Subject: Closed-loop stepper motor for our positioning axes

We build small CNC routers and positioning tables. Our present motors lose steps when a cutter snags, and we only find out from the scrap. We need a closed-loop stepper motor, with its encoder built on, at 30,000 a year.

It must hold 3 N m, run slowly at 2 N m and reach 1,500 rpm. It works with the HBS57 type driver that we already fit: two phases, 1.8 degree full steps, at most 5 A peak a phase. We run the driver at 48 V, and each axis may draw 135 W. The driver gives 5 V, 200 mA to the encoder and expects 1,000 lines on two channels, as complementary pairs, through a male nine-pin D-sub with 4-40 screws. The phase lead ends in free cores.

The motor bolts to a NEMA 23 face: 38.1 mm pilot (+0/-0.05), 1.6 mm high, and M5 cap screws on a 47.14 mm square. We tighten these from behind with a straight key. Our couplings take an 8 mm shaft (+0/-0.01), 21 mm long, with a flat 7.45 mm across. They load it with 75 N sideways, 20 mm from the mounting face, and 15 N along it.

Behind the face there is a 57 mm square, 150 mm deep. On one side only, the motor may reach 48 mm from the shaft axis. Both leads must run forward there, toward the face. The motor rides on a moving carriage, so keep it under 2.1 kg.

The room is at -10 to 50 °C, dry but dusty. Bolted to our metal bracket, the case may reach 90 °C. Our service people must be able to change the encoder without opening the motor proper.

Your works and its suppliers cover the usual range for this trade: machining, gear cutting, moulding, forging, sheet work, casting of all kinds, presswork, winding, electronics, heat treatment and plating.

---

**Three newton metres in a 57 mm square**

The driver settles the step: 1.8 degrees on two phases means 360 / (4 × 1.8) = 50 rotor teeth. A permanent-magnet can motor steps far more coarsely, and a plain reluctance motor has no magnet to help its current. I take a hybrid: toothed steel cores on either side of a ring magnet that is magnetised along the shaft.

The rotor is 35 mm across. One pair of 36 mm cores with one magnet would be simplest. But a 32 by 14.2 mm ring has 646 mm² of face, and a 36 mm core has 3,960 mm² of rim, so the flux would thin to a sixth. With 12 mm cores the rim is 1,320 mm² and the flux only halves. So the rotor has three stacks, each of two 12 mm cores and a 3 mm neodymium ring. Aluminium spacers of 2.5 mm part the stacks; touching cores would short one magnet to the next. The shaft runs through all three magnets, so it is non-magnetic stainless steel 303.

The stator has eight poles with six teeth each. Poles stand 45 degrees apart, which is 6.25 rotor teeth, so each is a quarter tooth ahead of the last. An aluminium sleeve round the stack would be the tidy housing, but the yoke behind the slots is only 3.1 mm thick, and a 2 mm sleeve would take most of it. The bonded stack is therefore the housing, clamped between two end caps.

I make the stack 92 mm long. A 75 mm stack would need about 4.9 A for the same torque, which leaves the driver no reserve and raises the cold copper loss from 18 to about 23 W. Going longer costs about 0.16 kg for each 10 mm. The laminations are 0.5 mm M400-50A, 184 in the stator and 144 in the rotor. That is nearly ten million sheets a year, so both come from progressive dies.

Behind the flange, all four corners are recessed 9.8 mm, right to the back. An 8.5 mm M5 head clears the recess by at least 0.5 mm, even with the screw at the edge of its hole, and a straight key reaches it from behind.

**Copper for a 48 V supply**

Each pole carries 22 turns of 0.85 mm wire, and four coils make a phase of 0.57 ohm. I rate it at 4 A, a fifth below the driver's limit. Both phases then lose 2 × 4² × 0.57 = 18 W cold and about 23 W hot. Polyester liners insulate the slots, and moulded glass-filled nylon covers the stack's ends. The winder wraps the wire ends round four pins in the rear insulator, and a small board joins these to the phase lead.

Speed is the harder question. If two phases at 4 A hold 3 N m, each gives 3 / (1.41 × 4) = 0.53 N m per amp. At 1,500 rpm, or 157 rad/s, that is 83 V of back-EMF on a 48 V supply. The motor gets there only if the driver advances the current, and with little torque.

**Keeping 75 micrometres open**

The air gap is 0.075 mm. Stamped edges can't hold that, so the bonded stack is honed to 35.15 mm and the built rotor is ground between the shaft's centres. Each cap has a spigot that enters the stator's bore, turned in one chucking with its bearing seat. Off centre at most, in micrometres: seat 6, outer ring 12 and 7 more when hot, balls 8, rotor 5, bore 5. That is 43 of the 75. With magnet pull and side load I estimate 62.

The caps and the encoder cover are die cast in A380. At 30,000 a year the dies pay against milling, and only fits, mating faces, holes and the tie screws' pockets need cutting. Castings ask for draft: 1 degree outside, 3 degrees in the winding rooms.

The bearings are two shielded 6000-2Z, 101.9 mm apart. The 75 N side load acts 25 mm ahead of the front one, so that one carries 75 × 126.9 / 101.9 = 93 N and the rear one 18 N. This is small against its static rating of nearly 2 kN. The shaft is stressed most in its 8 mm end. At the mounting face, 75 N × 20 mm gives 30 MPa in bending, and 3 N m gives 30 MPa in shear. The flat raises the shear to about 38 MPa, so together I count some 70 MPa before notch effects, against a yield of some 240 MPa. Fatigue isn't in this sum, and the 8 mm end meets the journal in a sharp corner.

Four M3 screws, 105 mm long, tie the caps together. At their radius of 29.6 mm, 3 N m is 101 N. With friction of 0.15 that needs about 170 N of clamping from each screw, only 34 MPa in an M3 thread. They are headed from wire, with the thread rolled on the end.

**An encoder that survives a push on the shaft**

A magnet and a Hall chip would be shorter than an optical encoder. But an error of half a degree, common with such chips, is 25 electrical degrees on 50 teeth. I use a 1,000 line film disc in a forked optical reader. The reader has only one output a channel, and the HBS57 expects pairs, so an RS-422 line driver sits on the same board, beside the disc.

A wave washer behind the rear bearing preloads the shaft forward with about 40 N, or 24 N where the fits leave it the most room, so the 15 N push doesn't move it. A hard knock on a coupling would. The washer can close by 1.1 mm, while the disc has 0.75 mm on each side in the fork. A circlip therefore shuts the front bearing into its cap with 0.1 mm of play, and the shaft holds in that bearing by its press fit.

The encoder stands behind the rear cap, under its own cover. The cover sits over a low rim, which is to keep dust off the disc.

**Two leads on one side**

A nylon hood bridges rear cap and cover on the side that has room. Both 5.5 mm leads leave it forward through one rubber grommet, which the hood squeezes against the motor's side. The phase cores enter through a notch in the rear cap. The six encoder cores enter through a notch in the cover and end in a plug on the encoder board.

**Closing it up**

The rear cap gets its dowels, shim and wave washer, and then the wound stator. The rotor, already pressed into the front cap's bearing, goes in unmagnetised, so it doesn't snap to the bore. The tie screws close the motor, and only then is it magnetised. The hub slides on the shaft as the encoder board goes on its two dowels; a gauge centres the disc in the fork while the set screw is tightened. Cover, hood and D-sub follow.

To change an encoder, service takes off hood and cover, unplugs the lead, loosens the hub and removes two board screws. The magnetised motor stays shut.

**Against the brief**

- Holding torque of 3 N m: to be tested. I estimate 3.1 N m, a thin margin.
- Slow running at 2 N m: to be tested. 3 / 1.41 gives 2.1 N m. If either torque falls short, the current must rise toward 5 A and the heat be worked out again.
- 1,500 rpm within 135 W: to be tested. After 23 W of copper loss, 112 W remain, at most 0.7 N m at that speed. Against 83 V of back-EMF, the torque left has to be worked out from the coils' inductance; if it is too little, they need fewer turns and more current.
- Driver: met, with two phases, 1.8 degree steps and 4 A of the 5 A allowed.
- Encoder signals: to be tested. The reader gives 1,000 lines on two channels, and the line driver makes complementary pairs of them, but they have yet to run on an HBS57. I estimate less than 150 mA for both, of the 200 mA given. The male nine-pin D-sub with 4-40 screws and the phase lead's free cores are as asked.
- Face, pilot and shaft: met. The pilot is 38.05 to 38.10 mm and 1.6 mm high, the shaft 7.99 to 8.00 mm and 21 mm long, its flat 7.45 mm. The M5 heads and a straight key pass along the corner recesses. Holes of 5.1 mm would leave an M5 screw only 0.1 mm of play, which small errors in the two hole patterns use up. They are 5.5 mm, the usual clearance, and leave 0.5 mm.
- 75 N sideways: not shown. Before release the shaft needs a radius at the mounting face, and a fatigue sum with that notch. The air gap under load is still to be measured. 15 N along: met, against at least 24 N of preload.
- Room: met in depth and on the hood's side, missed in width. The motor is 136 mm long and just under 56.8 mm across with paint and sticker, but the caps' general tolerance of 0.3 mm allows 57.1 mm. Their drawings must allow 0.2 mm over at most. The hood reaches 42.3 mm from the axis. Both leads leave it forward.
- Mass under 2.1 kg: met. The pieces add up to about 1.84 kg, of which 1.2 kg is lamination steel.
- Case below 90 °C: to be tested. I estimate 77 °C on the bracket in a 50 °C room, but about 95 °C if the motor hangs free. Iron loss at speed isn't counted and has to be worked out: above 23 × 40 / 27 − 23 = 11 W, the current must come down.
- Encoder change: met, with only hood and cover off. Refitting needs the gap gauge.
- Dust, and cold down to -10 °C: to be tested. Bearing shields, rim and grommet keep dust back, but there are no gaskets. If dust reaches the disc, the cover needs one.

Weak spots remain. Of the air gap, 13 micrometres are left in the worst case. There is no shaft seal, so coolant must be kept away. The motor has no temperature sensor and no brake: without power only a small detent torque holds the axis. On a router's upright axis the spindle could then sink onto a hand, so before the motor is released for such an axis, the machine needs a spring-applied brake there that grips whenever the motor loses its current, even if only the driver has tripped. This need is missed: the model doesn't include the brake. Its torque has to be worked out from the spindle's weight and the screw's lead, then its place, since only 14 mm are free behind the motor, and the circuit that releases it.

design.py (build123d, millimetres) builds the pieces and their assembly, and ends with product, the parts list, where each made piece names the folder of its shop programs. Its other words: bodies: what moves as one, the first standing still; joins: how the copies of a body hold; joints: a tree, each at 0 in the pose drawn; flexible: thin and springy; cables: drawn only; order: each copy with the way it comes from, and how far; show: about six seconds of the product at work; in_place: wound, tied or threaded where it sits; yearly: how many are made in a year; spec: the ratings, loads, sizes and flows of such a product; drives: what moves each axis; tolerances: datums, sizes and fits that matter, by piece. Part 1 of 2:

FILE: design.py
"""Closed-loop hybrid stepper motor, NEMA 23, 3 N m, with encoder lead and D-sub plug.

Round pieces are built about their own z, which points to the shaft's output end. In the motor's
frame x runs across, with the hood on -x, and y points up. Stations are measured along the axis
from the flange face.
"""
import math

from build123d import *


# ---- Frame
FRAME = 56.4
CAP_FRAME = 56.6  # the castings at their parting line
RECESS = 9.8  # corner recesses, room for M5 heads behind the ears
RECESS_R = 5
SHOULDER_R = 1
OUTER_DRAFT = 1
INNER_DRAFT = 3
AXIS_HEIGHT = CAP_FRAME / 2
FRONT_CAP_L = 11
REAR_CAP_L = 12
COVER_L = 21
TIE_X, TIE_Y = 15.5, 25.2  # tie screws and cover screws share these four axes
TIE_PLACES = [(sx * TIE_X, sy * TIE_Y) for sx, sy in ((1, 1), (-1, 1), (-1, -1), (1, -1))]
LEAD_IN = 0.4

# ---- NEMA 23 mounting face
FLANGE_T = 5
FLANGE_R = 2.5
MOUNT_PITCH = 47.14
MOUNT_HOLE = 5.5
PILOT_D = 38.08  # NEMA 23 pilot, 38.1 +0/-0.05
PILOT_H = 1.6

# ---- Stator
SHEET = 0.5
# The sheets are stacked to a height, not to a count: one is added or left out until the pressed stack lies in its band.
STACK_L, STACK_BAND = 92, [-0.25, 0.25]
STATOR_SHEETS = round(STACK_L / SHEET)
ROTOR_D = 35
AIR_GAP = 0.075  # between the ground rotor and the honed bore; fits, run-out and heat take 0.04 of it at most
BORE_D = ROTOR_D + 2 * AIR_GAP
POLES = 8
POLE_STEP = 360 / POLES
POLE_W = 6
POLE_TEETH = 6
ROTOR_TEETH = 50
TOOTH_STEP = 360 / ROTOR_TEETH
TOOTH_GAP = 1.3
TOOTH_DEPTH = 1.1
SHOE_BACK = 19.6  # from the axis, along a pole
YOKE = 25
OCTAGON_CORE = 12.6  # every octagon's corner radius is its apothem less this
SLOT_MOUTH = 1.9
SLOT_R = 0.75
STACK_HOLE = 3.4
# A hole in every shoulder: the sheets are stacked a quarter turn apart, which evens out the strip's thickness.
STACK_HOLES = TIE_PLACES + [(y, x) for x, y in TIE_PLACES]
INDEX_HOLE, INDEX_AT = 1.4, 26.6  # one of four takes the rear insulator's peg
GROOVE_AT, GROOVE_W, GROOVE_DEPTH = 10, 2.4, 0.35  # two grooves in each flat

# ---- Stations
STACK_FRONT = -FRONT_CAP_L
STACK_REAR = STACK_FRONT - STACK_L
CAP_BACK = STACK_REAR - REAR_CAP_L
COVER_BACK = CAP_BACK - COVER_L

# ---- Insulation and winding
LINER_T = 0.35
LINER_L = STACK_L - 0.1
LINER_LIP = 6.8  # from the pole's middle
# The wire lies tight on the liners, from the shoe to the yoke: 22 turns, five wide.
COIL_IN, COIL_OUT, COIL_T, COIL_EDGE_R = SHOE_BACK + LINER_T, YOKE - LINER_T, 3.9, SLOT_R - LINER_T
WIRE_D = 0.85
PHASE_AMPS, PHASE_OHMS = 4, 0.57
INSULATOR_WALL, RING_H = 1, 6
RING_IN, RING_OUT = COIL_OUT, COIL_OUT + INSULATOR_WALL
GUARD_W = 13
SADDLE_W, SADDLE_R = POLE_W + 2 * LINER_T, 0.8
TONGUE_W, TONGUE_L = 4.2, 3
PLASTIC_DRAFT = 0.6
TERMINAL_AT, TERMINAL_POST_D, TERMINAL_POST_H, TERMINAL_HOLE = 24.2, 2.9, 3.6, 1.05
TERMINAL_PIN, TERMINAL_L = 0.8, 7  # square
TERMINAL_ANGLES = [POLE_STEP * k for k in (-0.5, -1.5, 1.5, 0.5)]  # B-, A-, B+, A+
TAB_PLAY, LEAD_TAB_H = 0.15, 5  # the tab shuts the rear cap's notch under the grommet
PEG_D, PEG_H = 1.3, 1.5
COIL_BOARD_T, COIL_BOARD_OUT, COIL_BOARD_BORE, COIL_BOARD_ARC, COIL_BOARD_HOLE = 1, 25.4, 37.6, 156, 1.4
PHASE_PAD_AT, PHASE_PAD_PITCH, PHASE_PAD_HOLE = 23.4, 2.5, 1.2
PHASE_PADS = [(PHASE_PAD_AT, (k - 1.5) * PHASE_PAD_PITCH) for k in range(4)]  # B-, A-, B+, A+

# ---- Bearings and rotor
BEARING_BORE, BEARING_D, BEARING_W = 10, 26, 8  # 6000-2Z, C3
INNER_RING_D, OUTER_RING_BORE = 15.1, 15.7  # balls and shields count with the outer ring
BALL_D, BALL_PITCH_D, RACE_R = 4.76, 18, 2.43
# A circlip shuts the front bearing in, so that a push on the shaft can't drive the code disc into its reader.
CLIP_GROOVE_D, CLIP_GROOVE_W = 27.2, 1.3  # DIN 472, 26 x 1.2
CLIP_T, CLIP_BACK, CLIP_LUG, CLIP_HOLE, CLIP_GAP = 1.2, 2.8, 4.7, 2, 5.3
SEAT_D, SEAT_BAND = 26.01, [-0.01, 0.005]  # the lower part of 26 H7
WAVE_OD, WAVE_ID, WAVE_T, WAVE_H = 25.6, 21.4, 0.3, 1.4  # 3.2 high when free; 0.9 to 2.1 over the stack's band and all fits
SHIM_OD, SHIM_ID, SHIM_T = 25.9, 19, 0.2
STACKS = 3
CORE_L, CORE_BAND = 12, [-0.4, 0.1]  # stacked to height, like the stator
CORE_SHEETS = round(CORE_L / SHEET)
CORE_BORE = 14
# A tooth in the bore keys each core to the shaft. It stands a quarter pitch off the rim's teeth,
# so a south core, which is a north core turned over, lies half a pitch from its partner.
KEY_W, KEY_TIP, KEY_RELIEF, KEY_OFFSET = 2.96, 5.8, 0.8, TOOTH_STEP / 4
CORE_HOLE, CORE_HOLE_AT, CORE_HOLE_TURN = 6, 11.6, 30  # they lighten the core, and fit the pins of the north or the south nest only
MAGNET_D, MAGNET_BORE, MAGNET_T = 32, 14.2, 3  # all three point the same way
SPACER_D, SPACER_BORE, SPACER_L = 20, 14.2, 2.5  # they part the stacks
ROTOR_STACK_L = 2 * CORE_L + MAGNET_T
ROTOR_L = STACKS * ROTOR_STACK_L + (STACKS - 1) * SPACER_L
ROTOR_FRONT = STACK_FRONT - (STACK_L - ROTOR_L) / 2
FRONT_BEARING = -1  # stations of the bearings' front faces
PILE_ROOM = 2.9  # bare shaft between the last core and the rear bearing, which sits on its own shoulder
REAR_BEARING = ROTOR_FRONT - ROTOR_L - PILE_ROOM

# ---- Shaft
SHAFT_D, SHAFT_OUT = 8, 21
SHAFT_FLAT, SHAFT_FLAT_L = 7.45, 18
JOURNAL_D, JOURNAL_BAND = 10.005, [-0.004, 0.002]  # 10 k5
SHOULDER_D, SHOULDER_L = 14, 1  # meets only the bearing's inner ring
COLLAR_D = 15.6
CORE_SEAT_D = 13.97  # ground; cores, magnets and spacers slide on, and are bonded
KEYWAY_W, KEYWAY_FLOOR = 3, 5.6
NECK_D = 9.6
TAIL_D, TAIL_FLAT, TAIL_FLAT_L = 5.99, 5.5, 6
HUB_AT = CAP_BACK - 6
HUB_L = 8
HUB_SETTING = 1  # the hub finds its place on the shaft within so much, either way
SHAFT_END = HUB_AT - HUB_L
RELIEF_W, RELIEF = 1.3, 0.5  # run-outs for the grinding wheel
CENTRE_D = 2.6

# ---- End caps, inside
POCKET = 26.2  # apothem of the room for the end turns
FRONT_POCKET_DEPTH, REAR_POCKET_DEPTH = 7.5, 9.5
POCKET_R = 0.6
BOSS_D = 36
SPIGOT_D, SPIGOT_H, SPIGOT_L = BORE_D + 0.01, 1.5, 1.8  # a snug fit, which the tie screws draw home
FRONT_SHAFT_HOLE = 17  # lets a sleeve back the inner ring while the shaft is pressed in
REAR_SHAFT_HOLE = 12
REAR_SEAT_FLOOR = REAR_BEARING - BEARING_W - WAVE_H - SHIM_T - STACK_REAR
TIE_HOLE, TIE_POCKET_W, TIE_POCKET_DEPTH = 3.4, 6.2, 2.7
TIE_SCREW_L, TIE_THREAD_L, TIE_POINT = 105, 7, 0.3  # the screw enters 4.7 of the thread
TIE_WIRE, TIE_THREAD, TIE_HEAD_D, TIE_HEAD_H, TIE_CROSS, TIE_CROSS_W, TIE_CROSS_DEPTH = 2.7, 12, 5.6, 2.4, 3, 0.8, 1.4  # M3 pan head
PHASE_NOTCH_W, PHASE_NOTCH_DEPTH = 9, 8.9
RIM_D, RIM_T, RIM_H = 49.6, 1.6, 1.2
POST_D, POST_H, POST_AT = 6, 3, 13.8
POST_PLACES = [(POST_AT, POST_AT), (-POST_AT, -POST_AT)]
DOWEL_D, DOWEL_L, DOWEL_OUT, DOWEL_HOLE, DOWEL_POST_D = 2.5, 6, 2.2, 2.48, 5.5  # ISO 2338; two locate the encoder board
DOWEL_AT, DOWEL_ANGLES = 19.5, (120, -75)  # not opposite, so that the board fits one way only
EDGE_R = 0.5

# ---- Encoder cover
COVER_FRAME = CAP_FRAME - 2 * REAR_CAP_L * math.tan(math.radians(OUTER_DRAFT))
COVER_BORE, COVER_WALL, COVER_FLOOR_R, COVER_DRAFT = 50, 2.5, 2.5, 2.3
COVER_POCKET_W, COVER_POCKET_DEPTH = 6.6, 3.7
COVER_HOLE, COVER_SCREW_L = 2.9, 22
SEAM_CHAMFER = 0.3
SIGNAL_NOTCH_W, SIGNAL_NOTCH_DEPTH = 11, 9.5

# ---- Encoder
HUB_BORE, HUB_D, HUB_FLANGE_D, HUB_FLANGE_T, HUB_SCREW_AT, HUB_SCREW_L = 6, 13, 15.5, 2, 5.2, 4
DISC_D, DISC_BORE, DISC_T = 25.4, 13.02, 0.2  # 1000 lines at a radius of 11
BOARD_D, BOARD_T, BOARD_BORE, BOARD_HOLE = 47, 1.6, 12, 2.9
BOARD_PLAY, BOARD_SLOT_L = 0.05, 3.3  # on the dowels and the reader's pegs; the far dowel has a slot
BOARD_AT = CAP_BACK - POST_H
READER_IN, READER_OUT, READER_W, READER_H, READER_GAP, READER_THROAT = 8.6, 19, 12, 8, 1.7, 13.5
READER_PINS_AT, READER_PITCH, READER_PIN, READER_HOLE = 17.5, 2.54, 0.5, 1
READER_PEG_D, READER_PEG_L, READER_PEGS = 1.5, 1.4, [(-4.6, 12.6), (4.6, 12.6)]
SOCKET_AT, SOCKET_W, SOCKET_L, SOCKET_H, SOCKET_PITCH = 17.3, 10.75, 4.05, 4.25, 1.25  # JST GH, six ways
LATCH_AT, LATCH_L = 2.8, 1.2
DRIVER_AT, DRIVER_W, DRIVER_L, DRIVER_H = 17.5, 3.9, 9.9, 1.75  # SOIC-16, opposite the socket and outside the disc
DRIVER_SPAN, DRIVER_PITCH, DRIVER_LEAD_L, DRIVER_LEAD_W, DRIVER_LEAD_T = 6, 1.27, 1.3, 0.4, 0.25

# ---- Hood and grommet
HOOD_FRONT = STACK_REAR + 1.5
HOOD_L, HOOD_W, HOOD_H = 34, 26.4, 14
HOOD_LEDGE_H, HOOD_LEDGE, HOOD_SHOULDER_H = 7.3, 1.3, 8.8
HOOD_TOP_W, HOOD_TAIL, HOOD_TAIL_SLOPE = 13.2, 5, 4.7
HOOD_WALL = 2
HOOD_SCREWS, HOOD_SCREW_Y = (7.4, 24.2), 9.7  # behind the hood's front
HOOD_COUNTERBORE, HOOD_SEAT_H, HOOD_HOLE, HOOD_BOSS_D = 5.3, 5.2, 2.9, 7.5
HOOD_GAP = 4.4  # where a counterbore opens through the flank, above the ledge
HOOD_SCREW_L = 8
HOOD_CORE_AT, HOOD_CORE_Y, HOOD_CORE_D, HOOD_CORE_H = 2.8, 10.2, 2.2, 5  # cores out the front corners
# The grommet is shut in between two walls of the hood, whose edges squeeze its noses against the motor's side
GROMMET_W, GROMMET_H, GROMMET_T, GROMMET_HOLE = 15.4, 11, 3, 5.2
GROMMET_POCKET_H = 11.3  # between the walls; the squeezed rubber stays clear of its roof
NOSE_W, NOSE_H, NOSE_L, GROMMET_R = 13.8, 9.2, 1.3, 2.5  # one nose in each wall
GROMMET_L = GROMMET_T + 2 * NOSE_L
GROMMET_SQUEEZE = 0.13  # of the noses' height
GROMMET_SINK = 0.55  # the part of the squeeze that lies under the cables
CABLE_D, CABLE_PITCH, CABLE_H = 5.5, 6.4, 4
PHASE_CORE_D, SIGNAL_CORE_D = 1.5, 0.9

# ---- Labels, left blank
FILM = 0.1
LABEL_L, LABEL_W, LABEL_R, LABEL_AT = 43, 31.5, 2, -61.3
STICKER_W, STICKER_L, STICKER_D, STICKER_AT = 26, 13.4, 13, -1

# ---- D-sub plug, shell size E, nine pins
PLUG_L, PLUG_W, PLUG_T, PLUG_R, PLUG_WALL = 38, 20.2, 15, 4, 1.6
EAR_W, EAR_L, EAR_T, EAR_STEP_L, EAR_STEP_T = 32, 6, 10, 2.5, 6
TAB_W, TAB_L = 11.6, 3
COLLAR_OD, COLLAR_L, SLEEVE_D, SLEEVE_L = 9, 2, 6.8, 9
PANEL_L, PANEL_W, PANEL_AT = 8, 12.6, -12
PLUG_SCREW_X, PLUG_SCREW_Y, PLUG_SCREW_L, PLUG_SEAT = -26.5, 7, 12, 5
DSUB_FLANGE_W, DSUB_FLANGE_H, DSUB_FLANGE_T = 30.8, 12.5, 0.8
DSUB_W, DSUB_H, DSUB_L, DSUB_PITCH, DSUB_ROWS = 17.7, 9.1, 6, 2.74, 2.84
JACK_PITCH, JACK_D, JACK_L = 25, 2.84, 14.3  # 4-40 UNC
SADDLE_L, SADDLE_SHEET, SADDLE_WIDE, SADDLE_LAP = 3.4, 0.6, 4.3, 0.4
CLAMP_AT, CLAMP_W, CLAMP_T = -33.5, 4, 0.6
PLUG_AT, PLUG_HEADING, PLUG_PITCH, PLUG_ROLL = (-0.8, -100.7, 14.3), -35.5, 6, 40


def turned(point, angle):
    """A point, or a corner with its radius, turned about the origin."""
    c, s = math.cos(math.radians(angle)), math.sin(math.radians(angle))
    return (point[0] * c - point[1] * s, point[0] * s + point[1] * c, *point[2:])


def outline(corners):
    """A polygon of (x, y, radius) corners."""
    with BuildSketch(mode=Mode.PRIVATE) as sketch:
        Polygon(*[c[:2] for c in corners], align=None)
        for radius in sorted({c[2] for c in corners} - {0}):
            spots = [Vector(c[:2]) for c in corners if c[2] == radius]
            fillet([v for v in sketch.vertices() if any((Vector(v) - s).length < 1e-4 for s in spots)], radius)
    return sketch.sketch


def frame_corners(size, grooves=False):
    """The square with recessed corners that stack, caps and cover share."""
    half = size / 2
    flat = half - RECESS
    vees = [corner for at in (-GROOVE_AT, GROOVE_AT) for corner in
            ((half, at - GROOVE_W / 2, 0), (half - GROOVE_DEPTH, at, 2), (half, at + GROOVE_W / 2, 0))]
    side = (vees if grooves else []) + [(half, flat, SHOULDER_R), (flat, flat, RECESS_R), (flat, half, SHOULDER_R)]
    return [turned(corner, 90 * k) for k in range(4) for corner in side]


def octagon_corners(apothem):
    tip = (apothem / math.cos(math.pi / POLES), 0, apothem - OCTAGON_CORE)
    return [turned(tip, POLE_STEP * (k + 0.5)) for k in range(POLES)]


def slot_corners():
    """One winding slot about +x, with its mouth running into the bore."""
    half = POLE_STEP / 2
    lip = (SHOE_BACK - SLOT_MOUTH / 2 * math.sin(math.radians(half))) / math.cos(math.radians(half))
    low = [(BORE_D / 2 - 1, -SLOT_MOUTH / 2, 0), (lip, -SLOT_MOUTH / 2, 0.3),
           turned((SHOE_BACK, POLE_W / 2, SLOT_R), -half), turned((YOKE, POLE_W / 2, SLOT_R), -half)]
    return low + [(YOKE / math.cos(math.radians(half)), 0, YOKE - OCTAGON_CORE)] + [(x, -y, r) for x, y, r in low[::-1]]


def liner_corners(inset):
    """The liner's folded line, that far in from the slot's wall."""
    half = POLE_STEP / 2
    back, side, yoke = SHOE_BACK + inset, POLE_W / 2 + inset, YOKE - inset
    low = [turned(p, -half) for p in ((back, LINER_LIP), (back, side), (yoke, side))]
    return low + [(yoke / math.cos(math.radians(half)), 0)] + [(x, -y) for x, y in low[::-1]]


SLOT_ANGLES = [POLE_STEP * (k + 0.5) for k in range(POLES)]
STATOR_GAP_ANGLES = [POLE_STEP * k + TOOTH_STEP * (g - (POLE_TEETH - 2) / 2) for k in range(POLES) for g in range(POLE_TEETH - 1)]
ROTOR_GAP_ANGLES = [KEY_OFFSET + TOOTH_STEP * k for k in range(ROTOR_TEETH)]
KEY_ROOTS = [(side * KEY_W / 2, math.sqrt(CORE_BORE ** 2 - KEY_W ** 2) / 2) for side in (-1, 1)]
TERMINALS = [turned((TERMINAL_AT, 0), a) for a in TERMINAL_ANGLES]
DOWEL_PLACES = [turned((DOWEL_AT, 0), a) for a in DOWEL_ANGLES]
BOARD_DOWELS = [(-x, y) for x, y in DOWEL_PLACES]
BOARD_SLOT_TURN = 90 - sum(DOWEL_ANGLES) / 2  # along the line through both dowels


# ---------------------------------------------------------------- Stator

def make_stator_lamination():
    with BuildPart() as sheet:
        with BuildSketch():
            add(outline(frame_corners(FRAME, grooves=True)))
            Circle(BORE_D / 2, mode=Mode.SUBTRACT)
            with PolarLocations(0, POLES, POLE_STEP / 2):
                add(outline(slot_corners()), mode=Mode.SUBTRACT)
            with Locations([Rot(0, 0, a) * Pos(BORE_D / 2, 0) for a in STATOR_GAP_ANGLES]):
                SlotOverall(2 * TOOTH_DEPTH, TOOTH_GAP, mode=Mode.SUBTRACT)
            with Locations(STACK_HOLES):
                Circle(STACK_HOLE / 2, mode=Mode.SUBTRACT)
            with PolarLocations(INDEX_AT, 4):
                Circle(INDEX_HOLE / 2, mode=Mode.SUBTRACT)
        extrude(amount=SHEET)
    return sheet.part


def liner_section():
    wall, room = liner_corners(0), liner_corners(LINER_T)
    radii = [0, SLOT_R, SLOT_R, YOKE - OCTAGON_CORE, SLOT_R, SLOT_R, 0]
    return [(*p, r) for p, r in zip(wall, radii)] + [(*p, r and r - LINER_T) for p, r in zip(room, radii)][::-1]


def make_slot_liner():
    with BuildPart() as liner:
        extrude(outline(liner_section()), amount=LINER_L / 2, both=True)
    return liner.part


def insulator_frame():
    """The ring with a saddle and a guard on each pole; the stack lies under z = 0."""
    guard_at, arc = COIL_IN - INSULATOR_WALL / 2, RING_IN - OCTAGON_CORE
    with BuildPart(mode=Mode.PRIVATE) as frame:
        extrude(outline(octagon_corners(RING_OUT)), amount=RING_H, taper=PLASTIC_DRAFT)
        extrude(outline(octagon_corners(RING_IN)), amount=RING_H, taper=-PLASTIC_DRAFT, mode=Mode.SUBTRACT)
        with BuildPart(mode=Mode.PRIVATE) as pole:
            with BuildSketch(Plane.YZ.offset(guard_at)) as saddle:  # as wide as the lined pole; the wire turns over it
                Rectangle(SADDLE_W, INSULATOR_WALL, align=(Align.CENTER, Align.MIN))
                fillet(saddle.vertices().group_by(Axis.Y)[-1], SADDLE_R)
            extrude(amount=(RING_IN + RING_OUT) / 2 - guard_at)
            with BuildSketch():  # guard that keeps the coil out of the bore
                with Locations((guard_at, 0)):
                    RectangleRounded(INSULATOR_WALL, GUARD_W, 0.4)
            extrude(amount=RING_H, taper=PLASTIC_DRAFT)
        with BuildPart(mode=Mode.PRIVATE) as tongue:  # bears on the liner between two coils, and hangs from a ledge of the ring
            for thickness, length in ((1.5 * INSULATOR_WALL, INSULATOR_WALL), (INSULATOR_WALL, -TONGUE_L)):
                with BuildSketch(), Locations((OCTAGON_CORE / math.cos(math.pi / POLES), 0)):
                    Circle(arc - INSULATOR_WALL + thickness)
                    Circle(arc - INSULATOR_WALL, mode=Mode.SUBTRACT)
                    Rectangle(2 * arc, TONGUE_W, align=(Align.MIN, Align.CENTER), mode=Mode.INTERSECT)
                extrude(amount=length)
            chamfer(tongue.edges().group_by(Axis.Z)[0].sort_by(Axis.X)[-1], LEAD_IN)
        with PolarLocations(0, POLES):
            add(pole.part)
        with PolarLocations(0, POLES, POLE_STEP / 2):
            add(tongue.part)
    return frame.part


def make_end_insulator():
    with BuildPart() as insulator:
        add(insulator_frame())
    return insulator.part


def make_rear_insulator():
    """It also carries the four terminal pins, and on +x the tab that is the grommet's floor."""
    root, face, width = (RING_IN + RING_OUT) / 2, CAP_FRAME / 2, PHASE_NOTCH_W - 2 * TAB_PLAY
    core_x, core_y = face - INSULATOR_WALL - RING_OUT, (notch_width(width, LEAD_TAB_H) - 3 * INSULATOR_WALL) / 2
    posts = [Rot(0, 0, a) * Pos(TERMINAL_AT, 0) for a in TERMINAL_ANGLES]
    with BuildPart() as insulator:
        add(insulator_frame())
        with BuildSketch(), Locations(posts):
            Circle(TERMINAL_POST_D / 2)
            Rectangle(0.7 * TERMINAL_POST_D, TERMINAL_POST_D, align=(Align.MIN, Align.CENTER))
        extrude(amount=TERMINAL_POST_H, taper=PLASTIC_DRAFT)
        with BuildSketch(Plane.XY.offset(INSULATOR_WALL)), Locations(TERMINALS):
            Circle(TERMINAL_HOLE / 2)
        extrude(amount=TERMINAL_POST_H, mode=Mode.SUBTRACT)
        for z in (0, LEAD_TAB_H):  # the tab leans as the notch and the cap's side do
            with BuildSketch(Plane.XY.offset(z)), Locations((root, 0)):
                Rectangle(face - root - z * math.tan(math.radians(OUTER_DRAFT)), notch_width(width, z), align=(Align.MIN, Align.CENTER))
        loft(ruled=True)
        with BuildSketch(Plane.XY.offset(LEAD_TAB_H)):  # cores it out
            with Locations((RING_OUT + core_x / 2, 0)), GridLocations(0, core_y + INSULATOR_WALL, 1, 2):
                RectangleRounded(core_x, core_y, 0.4)
        extrude(amount=INSULATOR_WALL - LEAD_TAB_H, taper=PLASTIC_DRAFT, mode=Mode.SUBTRACT)
        with BuildPart(), Locations((INDEX_AT, 0)):  # peg that clocks it on the stack
            peg = Cylinder(PEG_D / 2, PEG_H, align=(Align.CENTER, Align.CENTER, Align.MAX))
            chamfer(peg.edges().sort_by(Axis.Z)[0], 0.3)
    return insulator.part


def make_terminal_pin():
    with BuildPart() as pin:
        Box(TERMINAL_PIN, TERMINAL_PIN, TERMINAL_L, align=(Align.CENTER, Align.CENTER, Align.MIN))
        chamfer(pin.edges().group_by(Axis.Z)[0] + pin.edges().group_by(Axis.Z)[-1], 0.3)
    return pin.part


def make_coil():
    """The winding of the pole on +x."""
    window = STACK_L + 2 * INSULATOR_WALL
    with BuildPart() as coil:
        with BuildSketch(Plane.YZ.offset(COIL_IN)):
            RectangleRounded(SADDLE_W + 2 * COIL_T, window + 2 * COIL_T, SADDLE_R + COIL_T)
            RectangleRounded(SADDLE_W, window, SADDLE_R, mode=Mode.SUBTRACT)
        extrude(amount=COIL_OUT - COIL_IN)
        fillet(coil.edges().group_by(Axis.X)[0] + coil.edges().group_by(Axis.X)[-1], COIL_EDGE_R)
    return coil.part


def make_coil_board():
    """An arc that fits the four terminal pins in one place only."""
    with BuildPart() as board:
        with BuildSketch():
            add(outline(octagon_corners(COIL_BOARD_OUT)))
            Circle(COIL_BOARD_BORE / 2, mode=Mode.SUBTRACT)
            Polygon((0, 0), *[turned((2 * COIL_BOARD_OUT, 0), k * COIL_BOARD_ARC / 2) for k in (-1, 0, 1)], align=None, mode=Mode.INTERSECT)
            with Locations(TERMINALS):
                Circle(COIL_BOARD_HOLE / 2, mode=Mode.SUBTRACT)
            with Locations(PHASE_PADS):
                Circle(PHASE_PAD_HOLE / 2, mode=Mode.SUBTRACT)
        extrude(amount=COIL_BOARD_T)
    return board.part


# ---------------------------------------------------------------- Rotor

def make_rotor_lamination():
    with BuildPart() as sheet:
        with BuildSketch():
            Circle(ROTOR_D / 2)
            with PolarLocations(ROTOR_D / 2, ROTOR_TEETH, KEY_OFFSET):
                SlotOverall(2 * TOOTH_DEPTH, TOOTH_GAP, mode=Mode.SUBTRACT)
            Circle(CORE_BORE / 2, mode=Mode.SUBTRACT)
            with Locations((0, KEY_TIP)):
                RectangleRounded(KEY_W, KEY_W, SHEET / 2, align=(Align.CENTER, Align.MIN))
            with Locations(KEY_ROOTS):
                Circle(KEY_RELIEF / 2, mode=Mode.SUBTRACT)
            with PolarLocations(CORE_HOLE_AT, 4, CORE_HOLE_TURN):
                Circle(CORE_HOLE / 2, mode=Mode.SUBTRACT)
        extrude(amount=SHEET)
    return sheet.part


def ring(outer, bore, length, edge=0):
    with BuildPart(mode=Mode.PRIVATE) as piece:
        with BuildSketch():
            Circle(outer / 2)
            Circle(bore / 2, mode=Mode.SUBTRACT)
        extrude(amount=length)
        if edge:
            chamfer(piece.edges().filter_by(GeomType.CIRCLE), edge)
    return piece.part


def make_ring_magnet():
    return ring(MAGNET_D, MAGNET_BORE, MAGNET_T, 0.2)


def make_rotor_spacer():
    return ring(SPACER_D, SPACER_BORE, SPACER_L, 0.3)


def shaft_steps():
    """Diameter, front and rear station of each length of the shaft."""
    shoulder = FRONT_BEARING - BEARING_W
    neck, tail = REAR_BEARING - BEARING_W - 0.5, HUB_AT + HUB_SETTING
    return [(SHAFT_D, SHAFT_OUT, 0), (JOURNAL_D, 0, shoulder), (SHOULDER_D, shoulder, shoulder - SHOULDER_L), (COLLAR_D, shoulder - SHOULDER_L, ROTOR_FRONT),
            (CORE_SEAT_D, ROTOR_FRONT, REAR_BEARING), (JOURNAL_D, REAR_BEARING, neck), (NECK_D, neck, tail), (TAIL_D, tail, SHAFT_END)]


def make_shaft():
    with BuildPart() as shaft:
        for d, front, rear in shaft_steps():
            with Locations((0, 0, rear)):
                Cylinder(d / 2, front - rear, align=(Align.CENTER, Align.CENTER, Align.MIN))
        ends = [(SHAFT_D, SHAFT_OUT), (JOURNAL_D, 0), (CORE_SEAT_D, REAR_BEARING), (NECK_D, HUB_AT + HUB_SETTING), (TAIL_D, SHAFT_END)]
        chamfer([e for e in shaft.edges().filter_by(GeomType.CIRCLE) if any(abs(2 * e.radius - d) + abs(e.arc_center.Z - z) < 1e-3 for d, z in ends)], 0.3)
        with Locations((0, 0, FRONT_BEARING - BEARING_W), (0, 0, REAR_BEARING - RELIEF_W)):
            add(ring(COLLAR_D, JOURNAL_D - RELIEF, RELIEF_W), mode=Mode.SUBTRACT)
        with Locations((0, 0, ROTOR_FRONT - RELIEF_W)):
            add(ring(COLLAR_D, CORE_SEAT_D - RELIEF, RELIEF_W), mode=Mode.SUBTRACT)
        with BuildSketch(Plane.XZ.offset(-KEYWAY_FLOOR)):  # keyway: open at the rear shoulder, its round end in the collar
            with Locations((0, (ROTOR_FRONT + REAR_BEARING) / 2)):
                SlotCenterToCenter(ROTOR_FRONT - REAR_BEARING, KEYWAY_W, rotation=90)
        extrude(amount=-COLLAR_D / 2, mode=Mode.SUBTRACT)
        with Locations(Location((0, 0, SHAFT_OUT), (180, 0, 0)), Location((0, 0, SHAFT_END))):  # 60 degree centres
            Cone(CENTRE_D / 2, 0, CENTRE_D / 2 / math.tan(math.radians(30)), align=(Align.CENTER, Align.CENTER, Align.MIN), mode=Mode.SUBTRACT)
        with Locations((0, SHAFT_FLAT - SHAFT_D / 2, SHAFT_OUT)):
            Box(SHAFT_D, SHAFT_D, 2 * SHAFT_FLAT_L, align=(Align.CENTER, Align.MIN, Align.CENTER), mode=Mode.SUBTRACT)
        with Locations((0, TAIL_FLAT - TAIL_D / 2, SHAFT_END)):
            Box(TAIL_D, TAIL_D, 2 * TAIL_FLAT_L, align=(Align.CENTER, Align.MIN, Align.CENTER), mode=Mode.SUBTRACT)
    return shaft.part


def make_bearing_inner_ring():
    with BuildPart() as inner:
        add(ring(INNER_RING_D, BEARING_BORE, BEARING_W, 0.3))
        with Locations((0, 0, BEARING_W / 2)):  # raceway
            Torus(BALL_PITCH_D / 2, RACE_R, mode=Mode.SUBTRACT)
    return inner.part


def make_bearing_outer_ring():
    with BuildPart() as outer:
        add(ring(BEARING_D, OUTER_RING_BORE, BEARING_W, 0.3))
        with Locations((0, 0, BEARING_W / 2)):  # the row of balls
            Torus(BALL_PITCH_D / 2, BALL_D / 2)
    return outer.part


def make_wave_washer():
    wave = (WAVE_H - WAVE_T) / 2
    turns = [math.radians(10 * i) for i in range(36)]
    rims = [Edge.make_spline([(d / 2 * math.cos(a), d / 2 * math.sin(a), wave + wave * math.cos(3 * a)) for a in turns], periodic=True) for d in (WAVE_ID, WAVE_OD)]
    with BuildPart() as washer:
        extrude(Face.make_surface_from_curves(*rims), amount=WAVE_T, dir=(0, 0, 1))
    return washer.part


def make_circlip():
    outer = CLIP_GROOVE_D / 2
    reach, across = outer - CLIP_LUG + CLIP_HOLE, CLIP_GAP / 2 + CLIP_HOLE  # a plier hole, from the ring's middle and from the gap's
    turn = math.asin(across / reach)
    with BuildPart() as clip:
        with BuildSketch() as flat:
            Circle(outer + CLIP_BACK)
            with Locations((0, -0.2 * CLIP_BACK)):  # the ring thins toward its lugs
                Circle(outer - 0.8 * CLIP_BACK, mode=Mode.SUBTRACT)
            with Locations(Rot(0, 0, math.degrees(turn)) * Pos(-CLIP_GAP / 4, -outer)):
                Rectangle(2 * CLIP_HOLE + CLIP_GAP / 2, 2 * CLIP_LUG)
            mirror(about=Plane.YZ)
            Circle(outer, mode=Mode.INTERSECT)
            Rectangle(CLIP_GAP, 2 * outer, align=(Align.CENTER, Align.MAX), mode=Mode.SUBTRACT)
            fillet(flat.vertices(), 0.2 * CLIP_BACK)
            with Locations((0, -reach * math.cos(turn))), GridLocations(2 * across, 0, 2, 1):
                Circle(CLIP_HOLE / 2, mode=Mode.SUBTRACT)
        extrude(amount=CLIP_T)
    return clip.part


def make_shim_ring():
    return ring(SHIM_OD, SHIM_ID, SHIM_T)


# ---------------------------------------------------------------- Castings

def coil_room(depth):
    """The room for the end turns round a bearing boss, from z = 0 downward."""
    with BuildPart(mode=Mode.PRIVATE) as room:
        extrude(outline(octagon_corners(POCKET)), amount=-depth, taper=INNER_DRAFT)
        with BuildSketch():
            Circle(BOSS_D / 2)
        extrude(amount=-depth, taper=-INNER_DRAFT, mode=Mode.SUBTRACT)
        fillet(room.edges().group_by(Axis.Z)[0], POCKET_R)
    return room.part


def notch_width(width, depth):
    """The width of a drafted notch, so far from its mouth."""
    return width - 2 * depth * math.tan(math.radians(INNER_DRAFT + 1))


def wire_notch(face, width, depth):
    """A drafted notch through the wall on the hood's side, from z = 0 downward."""
    lean = (width - notch_width(width, depth)) / 2
    with BuildPart(mode=Mode.PRIVATE) as notch:
        with BuildSketch(Plane.YZ.offset(-face - 2)):
            add(outline([(-width / 2, 0, 0), (lean - width / 2, -depth, 1), (width / 2 - lean, -depth, 1), (width / 2, 0, 0)]))
        extrude(amount=8)
    return notch.part


def bearing_boss(floor):
    """The spigot for the stator's bore, and the turned cuts round it and in it; the stator lies on z = 0."""
    with BuildPart(mode=Mode.PRIVATE) as spigot:
        Cylinder(SPIGOT_D / 2, SPIGOT_H, align=(Align.CENTER, Align.CENTER, Align.MIN))
        chamfer(spigot.edges().sort_by(Axis.Z)[-1], LEAD_IN)
    with BuildPart(mode=Mode.PRIVATE) as cuts:
        with BuildSketch(Plane.XZ):
            Polygon((0, floor), (SEAT_D / 2, floor), (SEAT_D / 2, SPIGOT_H - LEAD_IN), (SEAT_D / 2 + LEAD_IN, SPIGOT_H), (0, SPIGOT_H), align=None)
            with Locations((SPIGOT_D / 2, SPIGOT_H - SPIGOT_L)):
                Rectangle(2, SPIGOT_L, align=Align.MIN)
        revolve(axis=Axis.Z)
    return spigot.part, cuts.part


def front_cap_body():
    """The front cap as the die forms it, without machining stock; the flange face is z = 0."""
    with BuildPart() as cap:
        with BuildSketch():
            RectangleRounded(CAP_FRAME, CAP_FRAME, FLANGE_R)
        extrude(amount=-FLANGE_T, taper=OUTER_DRAFT)
        fillet(cap.edges().group_by(Axis.Z)[0], EDGE_R)
        extrude(outline(frame_corners(CAP_FRAME)), amount=-FRONT_CAP_L, taper=OUTER_DRAFT)
        with Locations(FRONT_SEAT):
            add(coil_room(FRONT_POCKET_DEPTH), mode=Mode.SUBTRACT)
    return cap.part


FRONT_SEAT = Location((0, 0, -FRONT_CAP_L), (180, 0, 0))


def make_front_cap():
    floor = STACK_FRONT - FRONT_BEARING
    spigot, cuts = bearing_boss(floor)
    with BuildPart() as cap:
        add(front_cap_body())
        Cylinder(PILOT_D / 2, PILOT_H, align=(Align.CENTER, Align.CENTER, Align.MIN))
        chamfer(cap.edges().group_by(Axis.Z)[-1], LEAD_IN)
        with Locations(FRONT_SEAT):
            add(spigot)
            add(cuts, mode=Mode.SUBTRACT)
        with Locations((0, 0, FRONT_BEARING - BEARING_W - CLIP_GROOVE_W / 2)):
            Cylinder(CLIP_GROOVE_D / 2, CLIP_GROOVE_W, mode=Mode.SUBTRACT)
        Hole(FRONT_SHAFT_HOLE / 2)
        with GridLocations(MOUNT_PITCH, MOUNT_PITCH, 2, 2):
            Hole(MOUNT_HOLE / 2)
        with Locations(TIE_PLACES):
            Hole(TIE_HOLE / 2)
        with BuildSketch():  # pockets for the tie screws' heads, open to the edge
            for x, y in TIE_PLACES:
                with Locations((x, y + math.copysign(TIE_POCKET_W / 2, y))):
                    SlotCenterToCenter(TIE_POCKET_W, TIE_POCKET_W, rotation=90)
        extrude(amount=-TIE_POCKET_DEPTH, mode=Mode.SUBTRACT)
    return cap.part


def hood_holes(station):
    """The hood's screw axes in the frame of the casting whose front face is at that station."""
    return [Pos(0, 0, -station) * HOOD_SEAT * Pos(-x, side * HOOD_SCREW_Y) for x in HOOD_SCREWS for side in (-1, 1)]


# The hood lies on the drafted side that rear cap and cover share.
HOOD_SEAT = Location((-CAP_FRAME / 2, 0, STACK_REAR), (0, -90 - OUTER_DRAFT, 0)) * Pos(HOOD_FRONT - STACK_REAR, 0, 0)


def rear_cap_body():
    """The rear cap as the die forms it, without machining stock; the stator lies on z = 0."""
    back = Plane.XY.offset(-REAR_CAP_L)
    with BuildPart() as cap:
        extrude(outline(frame_corners(CAP_FRAME)), amount=-REAR_CAP_L, taper=OUTER_DRAFT)
        fillet(cap.edges().group_by(Axis.Z)[0], EDGE_R)
        with BuildSketch(back):  # rim that centres the cover
            Circle(RIM_D / 2)
        extrude(amount=-RIM_H, taper=10)
        with BuildSketch(back):
            Circle(RIM_D / 2 - RIM_T)
        extrude(amount=-RIM_H, taper=-10, mode=Mode.SUBTRACT)
        with BuildSketch(back):  # posts for the encoder board
            with Locations(POST_PLACES):
                Circle(POST_D / 2)
            with Locations(DOWEL_PLACES):
                Circle(DOWEL_POST_D / 2)
        extrude(amount=-POST_H, taper=5)
        add(coil_room(REAR_POCKET_DEPTH), mode=Mode.SUBTRACT)
        add(wire_notch(CAP_FRAME / 2, PHASE_NOTCH_W, PHASE_NOTCH_DEPTH), mode=Mode.SUBTRACT)
    return cap.part


def make_rear_cap():
    spigot, cuts = bearing_boss(REAR_SEAT_FLOOR)
    with BuildPart() as cap:
        add(rear_cap_body())
        add(spigot)
        add(cuts, mode=Mode.SUBTRACT)
        Hole(REAR_SHAFT_HOLE / 2)
        with Locations(TIE_PLACES):  # M3 from the front, M2.5 from behind
            Hole(3 / 2, TIE_THREAD_L)
            Hole(2.5 / 2)
        with Locations(POST_PLACES):  # M2.5
            Hole(2.5 / 2)
        with Locations([Location((x, y, -REAR_CAP_L - POST_H), (180, 0, 0)) for x, y in DOWEL_PLACES]):
            Hole(DOWEL_HOLE / 2, POST_H + REAR_CAP_L - REAR_POCKET_DEPTH + 1)
        with Locations(hood_holes(STACK_REAR)[:2]):  # M2.5
            Hole(2.5 / 2, 5.5)
    return cap.part


def make_dowel():
    with BuildPart() as dowel:
        Cylinder(DOWEL_D / 2, DOWEL_L, align=(Align.CENTER, Align.CENTER, Align.MIN))
        chamfer(dowel.edges().filter_by(GeomType.CIRCLE), DOWEL_D / 10)
    return dowel.part


def cover_room():
    with BuildPart(mode=Mode.PRIVATE) as room:
        with BuildSketch():
            Circle(COVER_BORE / 2)
        extrude(amount=COVER_WALL - COVER_L, taper=COVER_DRAFT)
        fillet(room.edges().sort_by(Axis.Z)[0], COVER_FLOOR_R)
    return room.part


def cover_body():
    """The cover as cast; its mouth is z = 0."""
    with BuildPart() as cover:
        extrude(outline(frame_corners(COVER_FRAME)), amount=-COVER_L, taper=OUTER_DRAFT)
        chamfer(cover.edges().group_by(Axis.Z)[-1], SEAM_CHAMFER)
        with BuildSketch(Plane.XY.offset(COVER_POCKET_DEPTH - COVER_L)):  # pockets for the screws' heads
            for x, y in TIE_PLACES:
                with Locations((x + math.copysign(COVER_POCKET_W / 2, x), y + math.copysign(COVER_POCKET_W / 2, y))):
                    RectangleRounded(2 * COVER_POCKET_W, 2 * COVER_POCKET_W, COVER_POCKET_W / 2)
        extrude(amount=-COVER_POCKET_DEPTH, taper=-INNER_DRAFT, mode=Mode.SUBTRACT)
        fillet(cover.edges().group_by(Axis.Z)[0], EDGE_R)
        add(cover_room(), mode=Mode.SUBTRACT)
        add(wire_notch(COVER_FRAME / 2, SIGNAL_NOTCH_W, SIGNAL_NOTCH_DEPTH), mode=Mode.SUBTRACT)
    return cover.part


def make_encoder_cover():
    with BuildPart() as cover:
        add(cover_body())
        with Locations(TIE_PLACES):
            Hole(COVER_HOLE / 2)
        with Locations(hood_holes(CAP_BACK)[2:]):  # M2.5
            Hole(2.5 / 2, 7)
    return cover.part


# ---------------------------------------------------------------- Encoder; its pieces' z points to the rear

def make_encoder_hub():
    with BuildPart() as hub:
        Cylinder(HUB_FLANGE_D / 2, HUB_FLANGE_T, align=(Align.CENTER, Align.CENTER, Align.MIN))
        Cylinder(HUB_D / 2, HUB_L, align=(Align.CENTER, Align.CENTER, Align.MIN))
        Hole(HUB_BORE / 2)
        chamfer(hub.edges().group_by(Axis.Z)[0] + hub.edges().group_by(Axis.Z)[-1], 0.3)
        with Locations(Location((0, 0, HUB_SCREW_AT), (-90, 0, 0))):  # M3 set screw
            Cylinder(3 / 2, HUB_D, align=(Align.CENTER, Align.CENTER, Align.MIN), mode=Mode.SUBTRACT)
    return hub.part


def make_code_disc():
    return ring(DISC_D, DISC_BORE, DISC_T)


def make_encoder_board():
    with BuildPart() as board:
        with BuildSketch():
            Circle(BOARD_D / 2)
            Circle(BOARD_BORE / 2, mode=Mode.SUBTRACT)
            with Locations(BOARD_DOWELS[0]):
                Circle((DOWEL_D + BOARD_PLAY) / 2, mode=Mode.SUBTRACT)
            with Locations(BOARD_DOWELS[1]):
                SlotOverall(BOARD_SLOT_L, DOWEL_D + BOARD_PLAY, rotation=BOARD_SLOT_TURN, mode=Mode.SUBTRACT)
            with Locations(READER_PEGS):
                Circle((READER_PEG_D + BOARD_PLAY) / 2, mode=Mode.SUBTRACT)
            with Locations([(-x, y) for x, y in POST_PLACES]):
                Circle(BOARD_HOLE / 2, mode=Mode.SUBTRACT)
            with Locations((0, READER_PINS_AT)), GridLocations(READER_PITCH, 0, 4, 1):
                Circle(READER_HOLE / 2, mode=Mode.SUBTRACT)
        extrude(amount=BOARD_T)
    return board.part


def make_encoder_reader():
    """Stands on the board at +y, located by two pegs; the disc runs through its fork."""
    disc = BOARD_AT - BOARD_T - (HUB_AT - HUB_FLANGE_T - DISC_T / 2)
    with BuildPart() as reader:
        with BuildSketch():
            with Locations((0, (READER_IN + READER_OUT) / 2)):
                RectangleRounded(READER_W, READER_OUT - READER_IN, 1)
        extrude(amount=READER_H)
        with Locations((0, 0, disc)):
            Box(2 * READER_W, 2 * READER_THROAT, READER_GAP, mode=Mode.SUBTRACT)
        with BuildSketch():
            with Locations((0, READER_PINS_AT)), GridLocations(READER_PITCH, 0, 4, 1):
                Rectangle(READER_PIN, READER_PIN)
        extrude(amount=-BOARD_T - 0.8)
        with BuildPart() as pegs, Locations(READER_PEGS):
            Cylinder(READER_PEG_D / 2, READER_PEG_L, align=(Align.CENTER, Align.CENTER, Align.MAX))
            chamfer(pegs.edges().group_by(Axis.Z)[0], 0.3)
    return reader.part


def make_line_driver():
    """Its leads stand on the board."""
    with BuildPart() as driver:
        with Locations((0, 0, DRIVER_LEAD_T / 2)):
            Box(DRIVER_W, DRIVER_L, DRIVER_H - DRIVER_LEAD_T / 2, align=(Align.CENTER, Align.CENTER, Align.MIN))
        with GridLocations(DRIVER_SPAN - DRIVER_LEAD_L, DRIVER_PITCH, 2, 8):
            Box(DRIVER_LEAD_L, DRIVER_LEAD_W, DRIVER_LEAD_T, align=(Align.CENTER, Align.CENTER, Align.MIN))
    return driver.part


def make_encoder_socket():
    """Its mouth faces +x."""
    with BuildPart() as socket:
        Box(SOCKET_L, SOCKET_W, SOCKET_H, align=(Align.MIN, Align.CENTER, Align.MIN))
        with Locations((0.8, 0, 0.5)):
            Box(SOCKET_L, SOCKET_W - 1.9, 2.6, align=(Align.MIN, Align.CENTER, Align.MIN), mode=Mode.SUBTRACT)
            Box(SOCKET_L, 4.1, 3.3, align=(Align.MIN, Align.CENTER, Align.MIN), mode=Mode.SUBTRACT)  # key
        with Locations((LATCH_AT, 0, 1)):  # window for the latch
            Box(LATCH_L + 0.1, 2.2, SOCKET_H, align=(Align.CENTER, Align.CENTER, Align.MIN), mode=Mode.SUBTRACT)
    return socket.part


def make_encoder_plug():
    with BuildPart() as plug:
        with Locations((0.8, 0, 0.5)):
            Box(5.7, SOCKET_W - 1.9, 2.6, align=(Align.MIN, Align.CENTER, Align.MIN))
            Box(5.7, 4.1, 3.3, align=(Align.MIN, Align.CENTER, Align.MIN))  # key and latch arm
        with Locations((2.2, 0, 2.4)):
            Box(5, 4.1, 0.8, align=(Align.MIN, Align.CENTER, Align.MIN), mode=Mode.SUBTRACT)
        with BuildSketch(Plane.XZ):  # barb with a lead-in
            Polygon((LATCH_AT - LATCH_L / 2, 3.8), (LATCH_AT + LATCH_L / 2, 3.8), (LATCH_AT + LATCH_L / 2, 4.2), align=None)
        extrude(amount=1, both=True)
    return plug.part


# ---------------------------------------------------------------- Hood

def hood_block(wall=0):
    """The faceted outer shape, or the room that lies a wall inside it; the front face is x = 0."""
    front, tail, side, nose = -wall, wall - HOOD_L, HOOD_W / 2 - wall, HOOD_TOP_W / 2 - wall / 2
    top, knee = HOOD_H - wall, HOOD_SHOULDER_H - wall / 2
    flank = side - (0 if wall else HOOD_LEDGE)
    corner = tail + HOOD_TAIL * (side - nose) / (HOOD_W - HOOD_TOP_W) * 2
    with BuildPart(mode=Mode.PRIVATE) as block:
        with BuildSketch():
            Polygon((front, -side), (front, side), (corner, side), (tail, nose), (tail, -nose), (corner, -side), align=None)
        extrude(amount=top, taper=1)
        ridge, eave = Vector(tail + HOOD_TAIL_SLOPE, nose, top), Vector(tail, nose, knee)
        hip = Vector(tail + (corner - tail) * (flank - nose) / (side - nose), flank, knee)
        for a, b, c in ((eave, ridge, eave + Vector(0, 1, 0)), (eave, ridge, hip), (hip, ridge, hip + Vector(1, 0, 0))):
            normal = (b - a).cross(c - a)
            split(bisect_by=Plane(a, z_dir=normal if normal.Z > 0 else -normal), keep=Keep.BOTTOM)
        split(bisect_by=Plane.XZ, keep=Keep.BOTTOM)
        if not wall:
            with BuildSketch(Plane.YZ):  # ledge along the flank
                Polygon((flank + 0.05, HOOD_LEDGE_H), (side, HOOD_LEDGE_H), (side, top), (flank - 0.2, top), align=None)
            extrude(amount=-HOOD_L, mode=Mode.SUBTRACT)
        mirror(about=Plane.XZ)
    return block.part


HOOD_SCREW_PLACES = [(-x, side * HOOD_SCREW_Y) for x in HOOD_SCREWS for side in (-1, 1)]


def arch(width, height):
    """The grommet's outline: upright drafted sides and round top corners."""
    top = width / 2 - height * math.tan(math.radians(INNER_DRAFT))
    return outline([(-width / 2, 0, 0), (width / 2, 0, 0), (top, height, GROMMET_R), (-top, height, GROMMET_R)])


def grommet_seat(width, height, length):
    """The drafted room for a length of the grommet."""
    with BuildPart(mode=Mode.PRIVATE) as seat:
        extrude(Plane.YZ.offset(-GROMMET_L / 2) * arch(width, height), amount=length, both=True)
        with BuildSketch(), Locations((-GROMMET_L / 2, 0)):
            Rectangle(length + 0.1, 2 * width)
        extrude(amount=HOOD_H, taper=PLASTIC_DRAFT, mode=Mode.INTERSECT)
    return seat.part


def hood_room():
    with BuildPart(mode=Mode.PRIVATE) as room:
        add(hood_block(HOOD_WALL))
        with BuildSketch():  # screw bosses, joined to the side walls, and the block that holds the grommet
            with Locations(HOOD_SCREW_PLACES):
                Circle(HOOD_BOSS_D / 2)
            with Locations([(x, y + math.copysign(HOOD_BOSS_D / 2, y)) for x, y in HOOD_SCREW_PLACES]):
                Rectangle(HOOD_BOSS_D, HOOD_BOSS_D)
            with Locations([(x + math.copysign(HOOD_BOSS_D, x + HOOD_L / 2), y * 1.1) for x, y in HOOD_SCREW_PLACES]):
                Rectangle(2 * HOOD_BOSS_D, HOOD_BOSS_D)
            Rectangle(2 * GROMMET_L, HOOD_W)
        extrude(amount=HOOD_H, taper=-PLASTIC_DRAFT, mode=Mode.SUBTRACT)
        with BuildSketch():
            with Locations((-HOOD_CORE_AT, 0)), GridLocations(0, 2 * HOOD_CORE_Y, 1, 2):
                Circle(HOOD_CORE_D / 2)
        extrude(amount=HOOD_CORE_H, taper=PLASTIC_DRAFT)
        add(grommet_seat(NOSE_W, NOSE_H * (1 - GROMMET_SQUEEZE), GROMMET_L + 0.6))
        add(grommet_seat(GROMMET_W, GROMMET_POCKET_H, GROMMET_T))
    return room.part


def make_cable_hood():
    with BuildPart() as hood:
        add(hood_block())
        add(hood_room(), mode=Mode.SUBTRACT)
        with BuildSketch(Plane.XY.offset(HOOD_SEAT_H)):
            with Locations(HOOD_SCREW_PLACES):
                Circle(HOOD_COUNTERBORE / 2)
        extrude(amount=HOOD_H, taper=-PLASTIC_DRAFT, mode=Mode.SUBTRACT)
        with BuildSketch(Plane.XY.offset(HOOD_LEDGE_H)):
            with Locations([(x, math.copysign(HOOD_W / 2, y)) for x, y in HOOD_SCREW_PLACES]):
                Rectangle(HOOD_GAP, HOOD_COUNTERBORE)
        extrude(amount=HOOD_H, taper=-PLASTIC_DRAFT, mode=Mode.SUBTRACT)
        with BuildSketch(Plane.XY.offset(HOOD_SEAT_H)):
            with Locations(HOOD_SCREW_PLACES):
                Circle(HOOD_HOLE / 2)
        extrude(amount=-HOOD_SEAT_H, taper=-PLASTIC_DRAFT, mode=Mode.SUBTRACT)
    return hood.part


def make_grommet():
    """As moulded, before hood and motor squeeze it; it is alike at both ends. Its z points along the cables, and y is its height."""
    with BuildPart() as grommet:
        extrude(arch(NOSE_W, NOSE_H), amount=GROMMET_L / 2, both=True)
        extrude(arch(GROMMET_W, GROMMET_H), amount=GROMMET_T / 2, both=True)
        with Locations((0, CABLE_H + GROMMET_SINK)), GridLocations(CABLE_PITCH, 0, 2, 1):
            Hole(GROMMET_HOLE / 2)
    return grommet.part


# ---------------------------------------------------------------- Labels

def label_corners():
    return [(sx * LABEL_L / 2, sy * LABEL_W / 2, LABEL_R) for sx, sy in ((1, 1), (-1, 1), (-1, -1), (1, -1))]


def sticker_corners():
    """Two warning triangles side by side, and a round sign behind them."""
    r = STICKER_D / 2
    sign = [turned((r / math.cos(math.radians(22.5)), 0, r - 0.1), a) for a in (112.5, 157.5, 202.5, 247.5)]
    return [(0, -STICKER_W / 2, 1), (0, STICKER_W / 2, 1), (1.5 - STICKER_L, r, 0), *[(x - STICKER_L, y, q) for x, y, q in sign], (1.5 - STICKER_L, -r, 0)]


def make_rating_label():
    with BuildPart() as label:
        extrude(outline(label_corners()), amount=FILM)
    return label.part


def make_warning_sticker():
    with BuildPart() as sticker:
        extrude(outline(sticker_corners()), amount=FILM)
    return sticker.part


# ---------------------------------------------------------------- D-sub plug; x points to its pins

PLUG_SCREW_PLACES = [(PLUG_SCREW_X, side * PLUG_SCREW_Y) for side in (-1, 1)]

def plug_half(nuts):
    """Half of the shell, above z = 0, with pockets for the nuts or for the screws' heads."""
    low = (Align.MAX, Align.CENTER, Align.MIN)
    with BuildPart() as half:
        Box(PLUG_L, PLUG_W, PLUG_T / 2, align=low)
        fillet(half.edges().filter_by(Axis.Z).group_by(Axis.X)[0], PLUG_R)
        fillet([e for e in half.edges().group_by(Axis.Z)[-1] if e.center().X < -1], 1)
        Box(EAR_L, EAR_W, EAR_T / 2, align=low)
        Box(EAR_L + EAR_STEP_L, EAR_W, EAR_STEP_T / 2, align=low)
        with Locations((TAB_L, 0, DSUB_H / 2 + 0.1)):  # hooks over the insert's flange
            Box(TAB_L, TAB_W, (PLUG_T - DSUB_H) / 2 - 0.1, align=low)
        with Locations((DSUB_FLANGE_T, 0)):
            Box(DSUB_FLANGE_T, EAR_W, DSUB_FLANGE_H / 2, align=low, mode=Mode.SUBTRACT)
        with BuildSketch(Plane.YZ.offset(-PLUG_L)):
            Circle(COLLAR_OD / 2)
        extrude(amount=-COLLAR_L)
        with BuildSketch():
            with Locations((-(PLUG_L - PLUG_WALL) / 2, 0)):
                Rectangle(PLUG_L - PLUG_WALL, PLUG_W - 2 * PLUG_WALL)
            with Locations(PLUG_SCREW_PLACES):
                Circle(3.6, mode=Mode.SUBTRACT)
        extrude(amount=PLUG_T / 2 - PLUG_WALL, mode=Mode.SUBTRACT)
        with BuildSketch(Plane.YZ):
            Circle(SLEEVE_D / 2)
            with GridLocations(JACK_PITCH, 0, 2, 1):
                Circle(1.55)
        extrude(amount=-PLUG_L - COLLAR_L, mode=Mode.SUBTRACT)
        with Locations((PANEL_AT, 0, PLUG_T / 2)):
            Box(PANEL_L, PANEL_W, 0.8, mode=Mode.SUBTRACT)
        with BuildSketch(Plane.XY.offset(PLUG_SEAT)):
            with Locations(PLUG_SCREW_PLACES):
                RegularPolygon(2.65, 6, major_radius=False, rotation=30) if nuts else Circle(2.7)
        extrude(amount=PLUG_T, mode=Mode.SUBTRACT)
        with Locations(PLUG_SCREW_PLACES):
            Hole(1.35)
        split(bisect_by=Plane.XY)
    return half.part


def make_plug_upper_shell():
    return plug_half(nuts=True)


def make_plug_lower_shell():
    return plug_half(nuts=False)


DSUB_PINS = [((k - 2) * DSUB_PITCH, DSUB_ROWS / 2) for k in range(5)] + [((k - 1.5) * DSUB_PITCH, -DSUB_ROWS / 2) for k in range(4)]


def make_dsub_insert():
    lean = DSUB_H * math.tan(math.radians(10)) / 2
    dee = lambda wall: outline([(sx * (DSUB_W / 2 - wall + (sy - 0.5) * lean), sy * (DSUB_H / 2 - wall), 2.6 - wall) for sx, sy in ((1, 1), (-1, 1), (-1, -1), (1, -1))])
    with BuildPart() as insert:
        with BuildSketch(Plane.YZ):
            RectangleRounded(DSUB_FLANGE_W, DSUB_FLANGE_H, 1)
            with GridLocations(JACK_PITCH, 0, 2, 1):
                Circle(1.55, mode=Mode.SUBTRACT)
        extrude(amount=DSUB_FLANGE_T)
        face = Plane.YZ.offset(DSUB_FLANGE_T)
        extrude(face * dee(0), amount=DSUB_L)
        extrude(face * dee(0.4), amount=DSUB_L, mode=Mode.SUBTRACT)
        extrude(Plane.YZ * dee(0.4), amount=-4)
        with BuildSketch(Plane.YZ.offset(-7)):  # pins, with their solder cups behind
            with Locations(DSUB_PINS):
                Circle(0.5)
        extrude(amount=7 + DSUB_L)
        with Locations((4.6, 0, 0)), GridLocations(0, 4, 1, 3), Locations((0, 0, DSUB_H / 2), (0, 0, -DSUB_H / 2)):  # earthing dimples
            Box(2, 1.8, 0.5, mode=Mode.SUBTRACT)
    return insert.part


def make_saddle_washer():
    """Straddles an ear's step; its z points to the screw's head."""
    with BuildPart() as saddle:
        with BuildSketch(Plane.XZ):
            reach, inner = EAR_STEP_T / 2 + SADDLE_SHEET, EAR_STEP_T / 2
            add(outline([(-reach, SADDLE_L, 1), (-reach, -SADDLE_LAP, 0), (-inner, -SADDLE_LAP, 0), (-inner, SADDLE_L - SADDLE_SHEET, 0.4),
                         (inner, SADDLE_L - SADDLE_SHEET, 0.4), (inner, -SADDLE_LAP, 0), (reach, -SADDLE_LAP, 0), (reach, SADDLE_L, 1)]))
        extrude(amount=SADDLE_WIDE / 2, both=True)
        Hole(JACK_D / 2)
    return saddle.part


def make_cable_sleeve():
    return ring(SLEEVE_D, CABLE_D, SLEEVE_L + CLAMP_W)


def make_cable_clamp():
    """A band round the sleeve, with wings that stand behind the shell's screw posts."""
    with BuildPart() as clamp:
        with BuildSketch():
            Circle(SLEEVE_D / 2 + CLAMP_T)
            Rectangle(13, 2 * CLAMP_T)
            Circle(SLEEVE_D / 2 - 0.1, mode=Mode.SUBTRACT)
        extrude(amount=CLAMP_W)
    return clamp.part


# ---------------------------------------------------------------- Screws and nuts

def pan_screw(d, length, head_d, head_h):
    with BuildPart() as screw:
        Cylinder(head_d / 2, head_h, align=(Align.CENTER, Align.CENTER, Align.MIN))
        fillet(screw.edges().sort_by(Axis.Z)[-1], head_h * 0.55)
        Cylinder(d / 2, length, align=(Align.CENTER, Align.CENTER, Align.MAX))
        chamfer(screw.edges().sort_by(Axis.Z)[0], 0.12 * d)
        with BuildSketch(Plane.XY.offset(head_h)):  # cross recess
            Rectangle(d, d / 4)
            Rectangle(d / 4, d)
        extrude(amount=-head_h * 0.6, mode=Mode.SUBTRACT)
    return screw.part
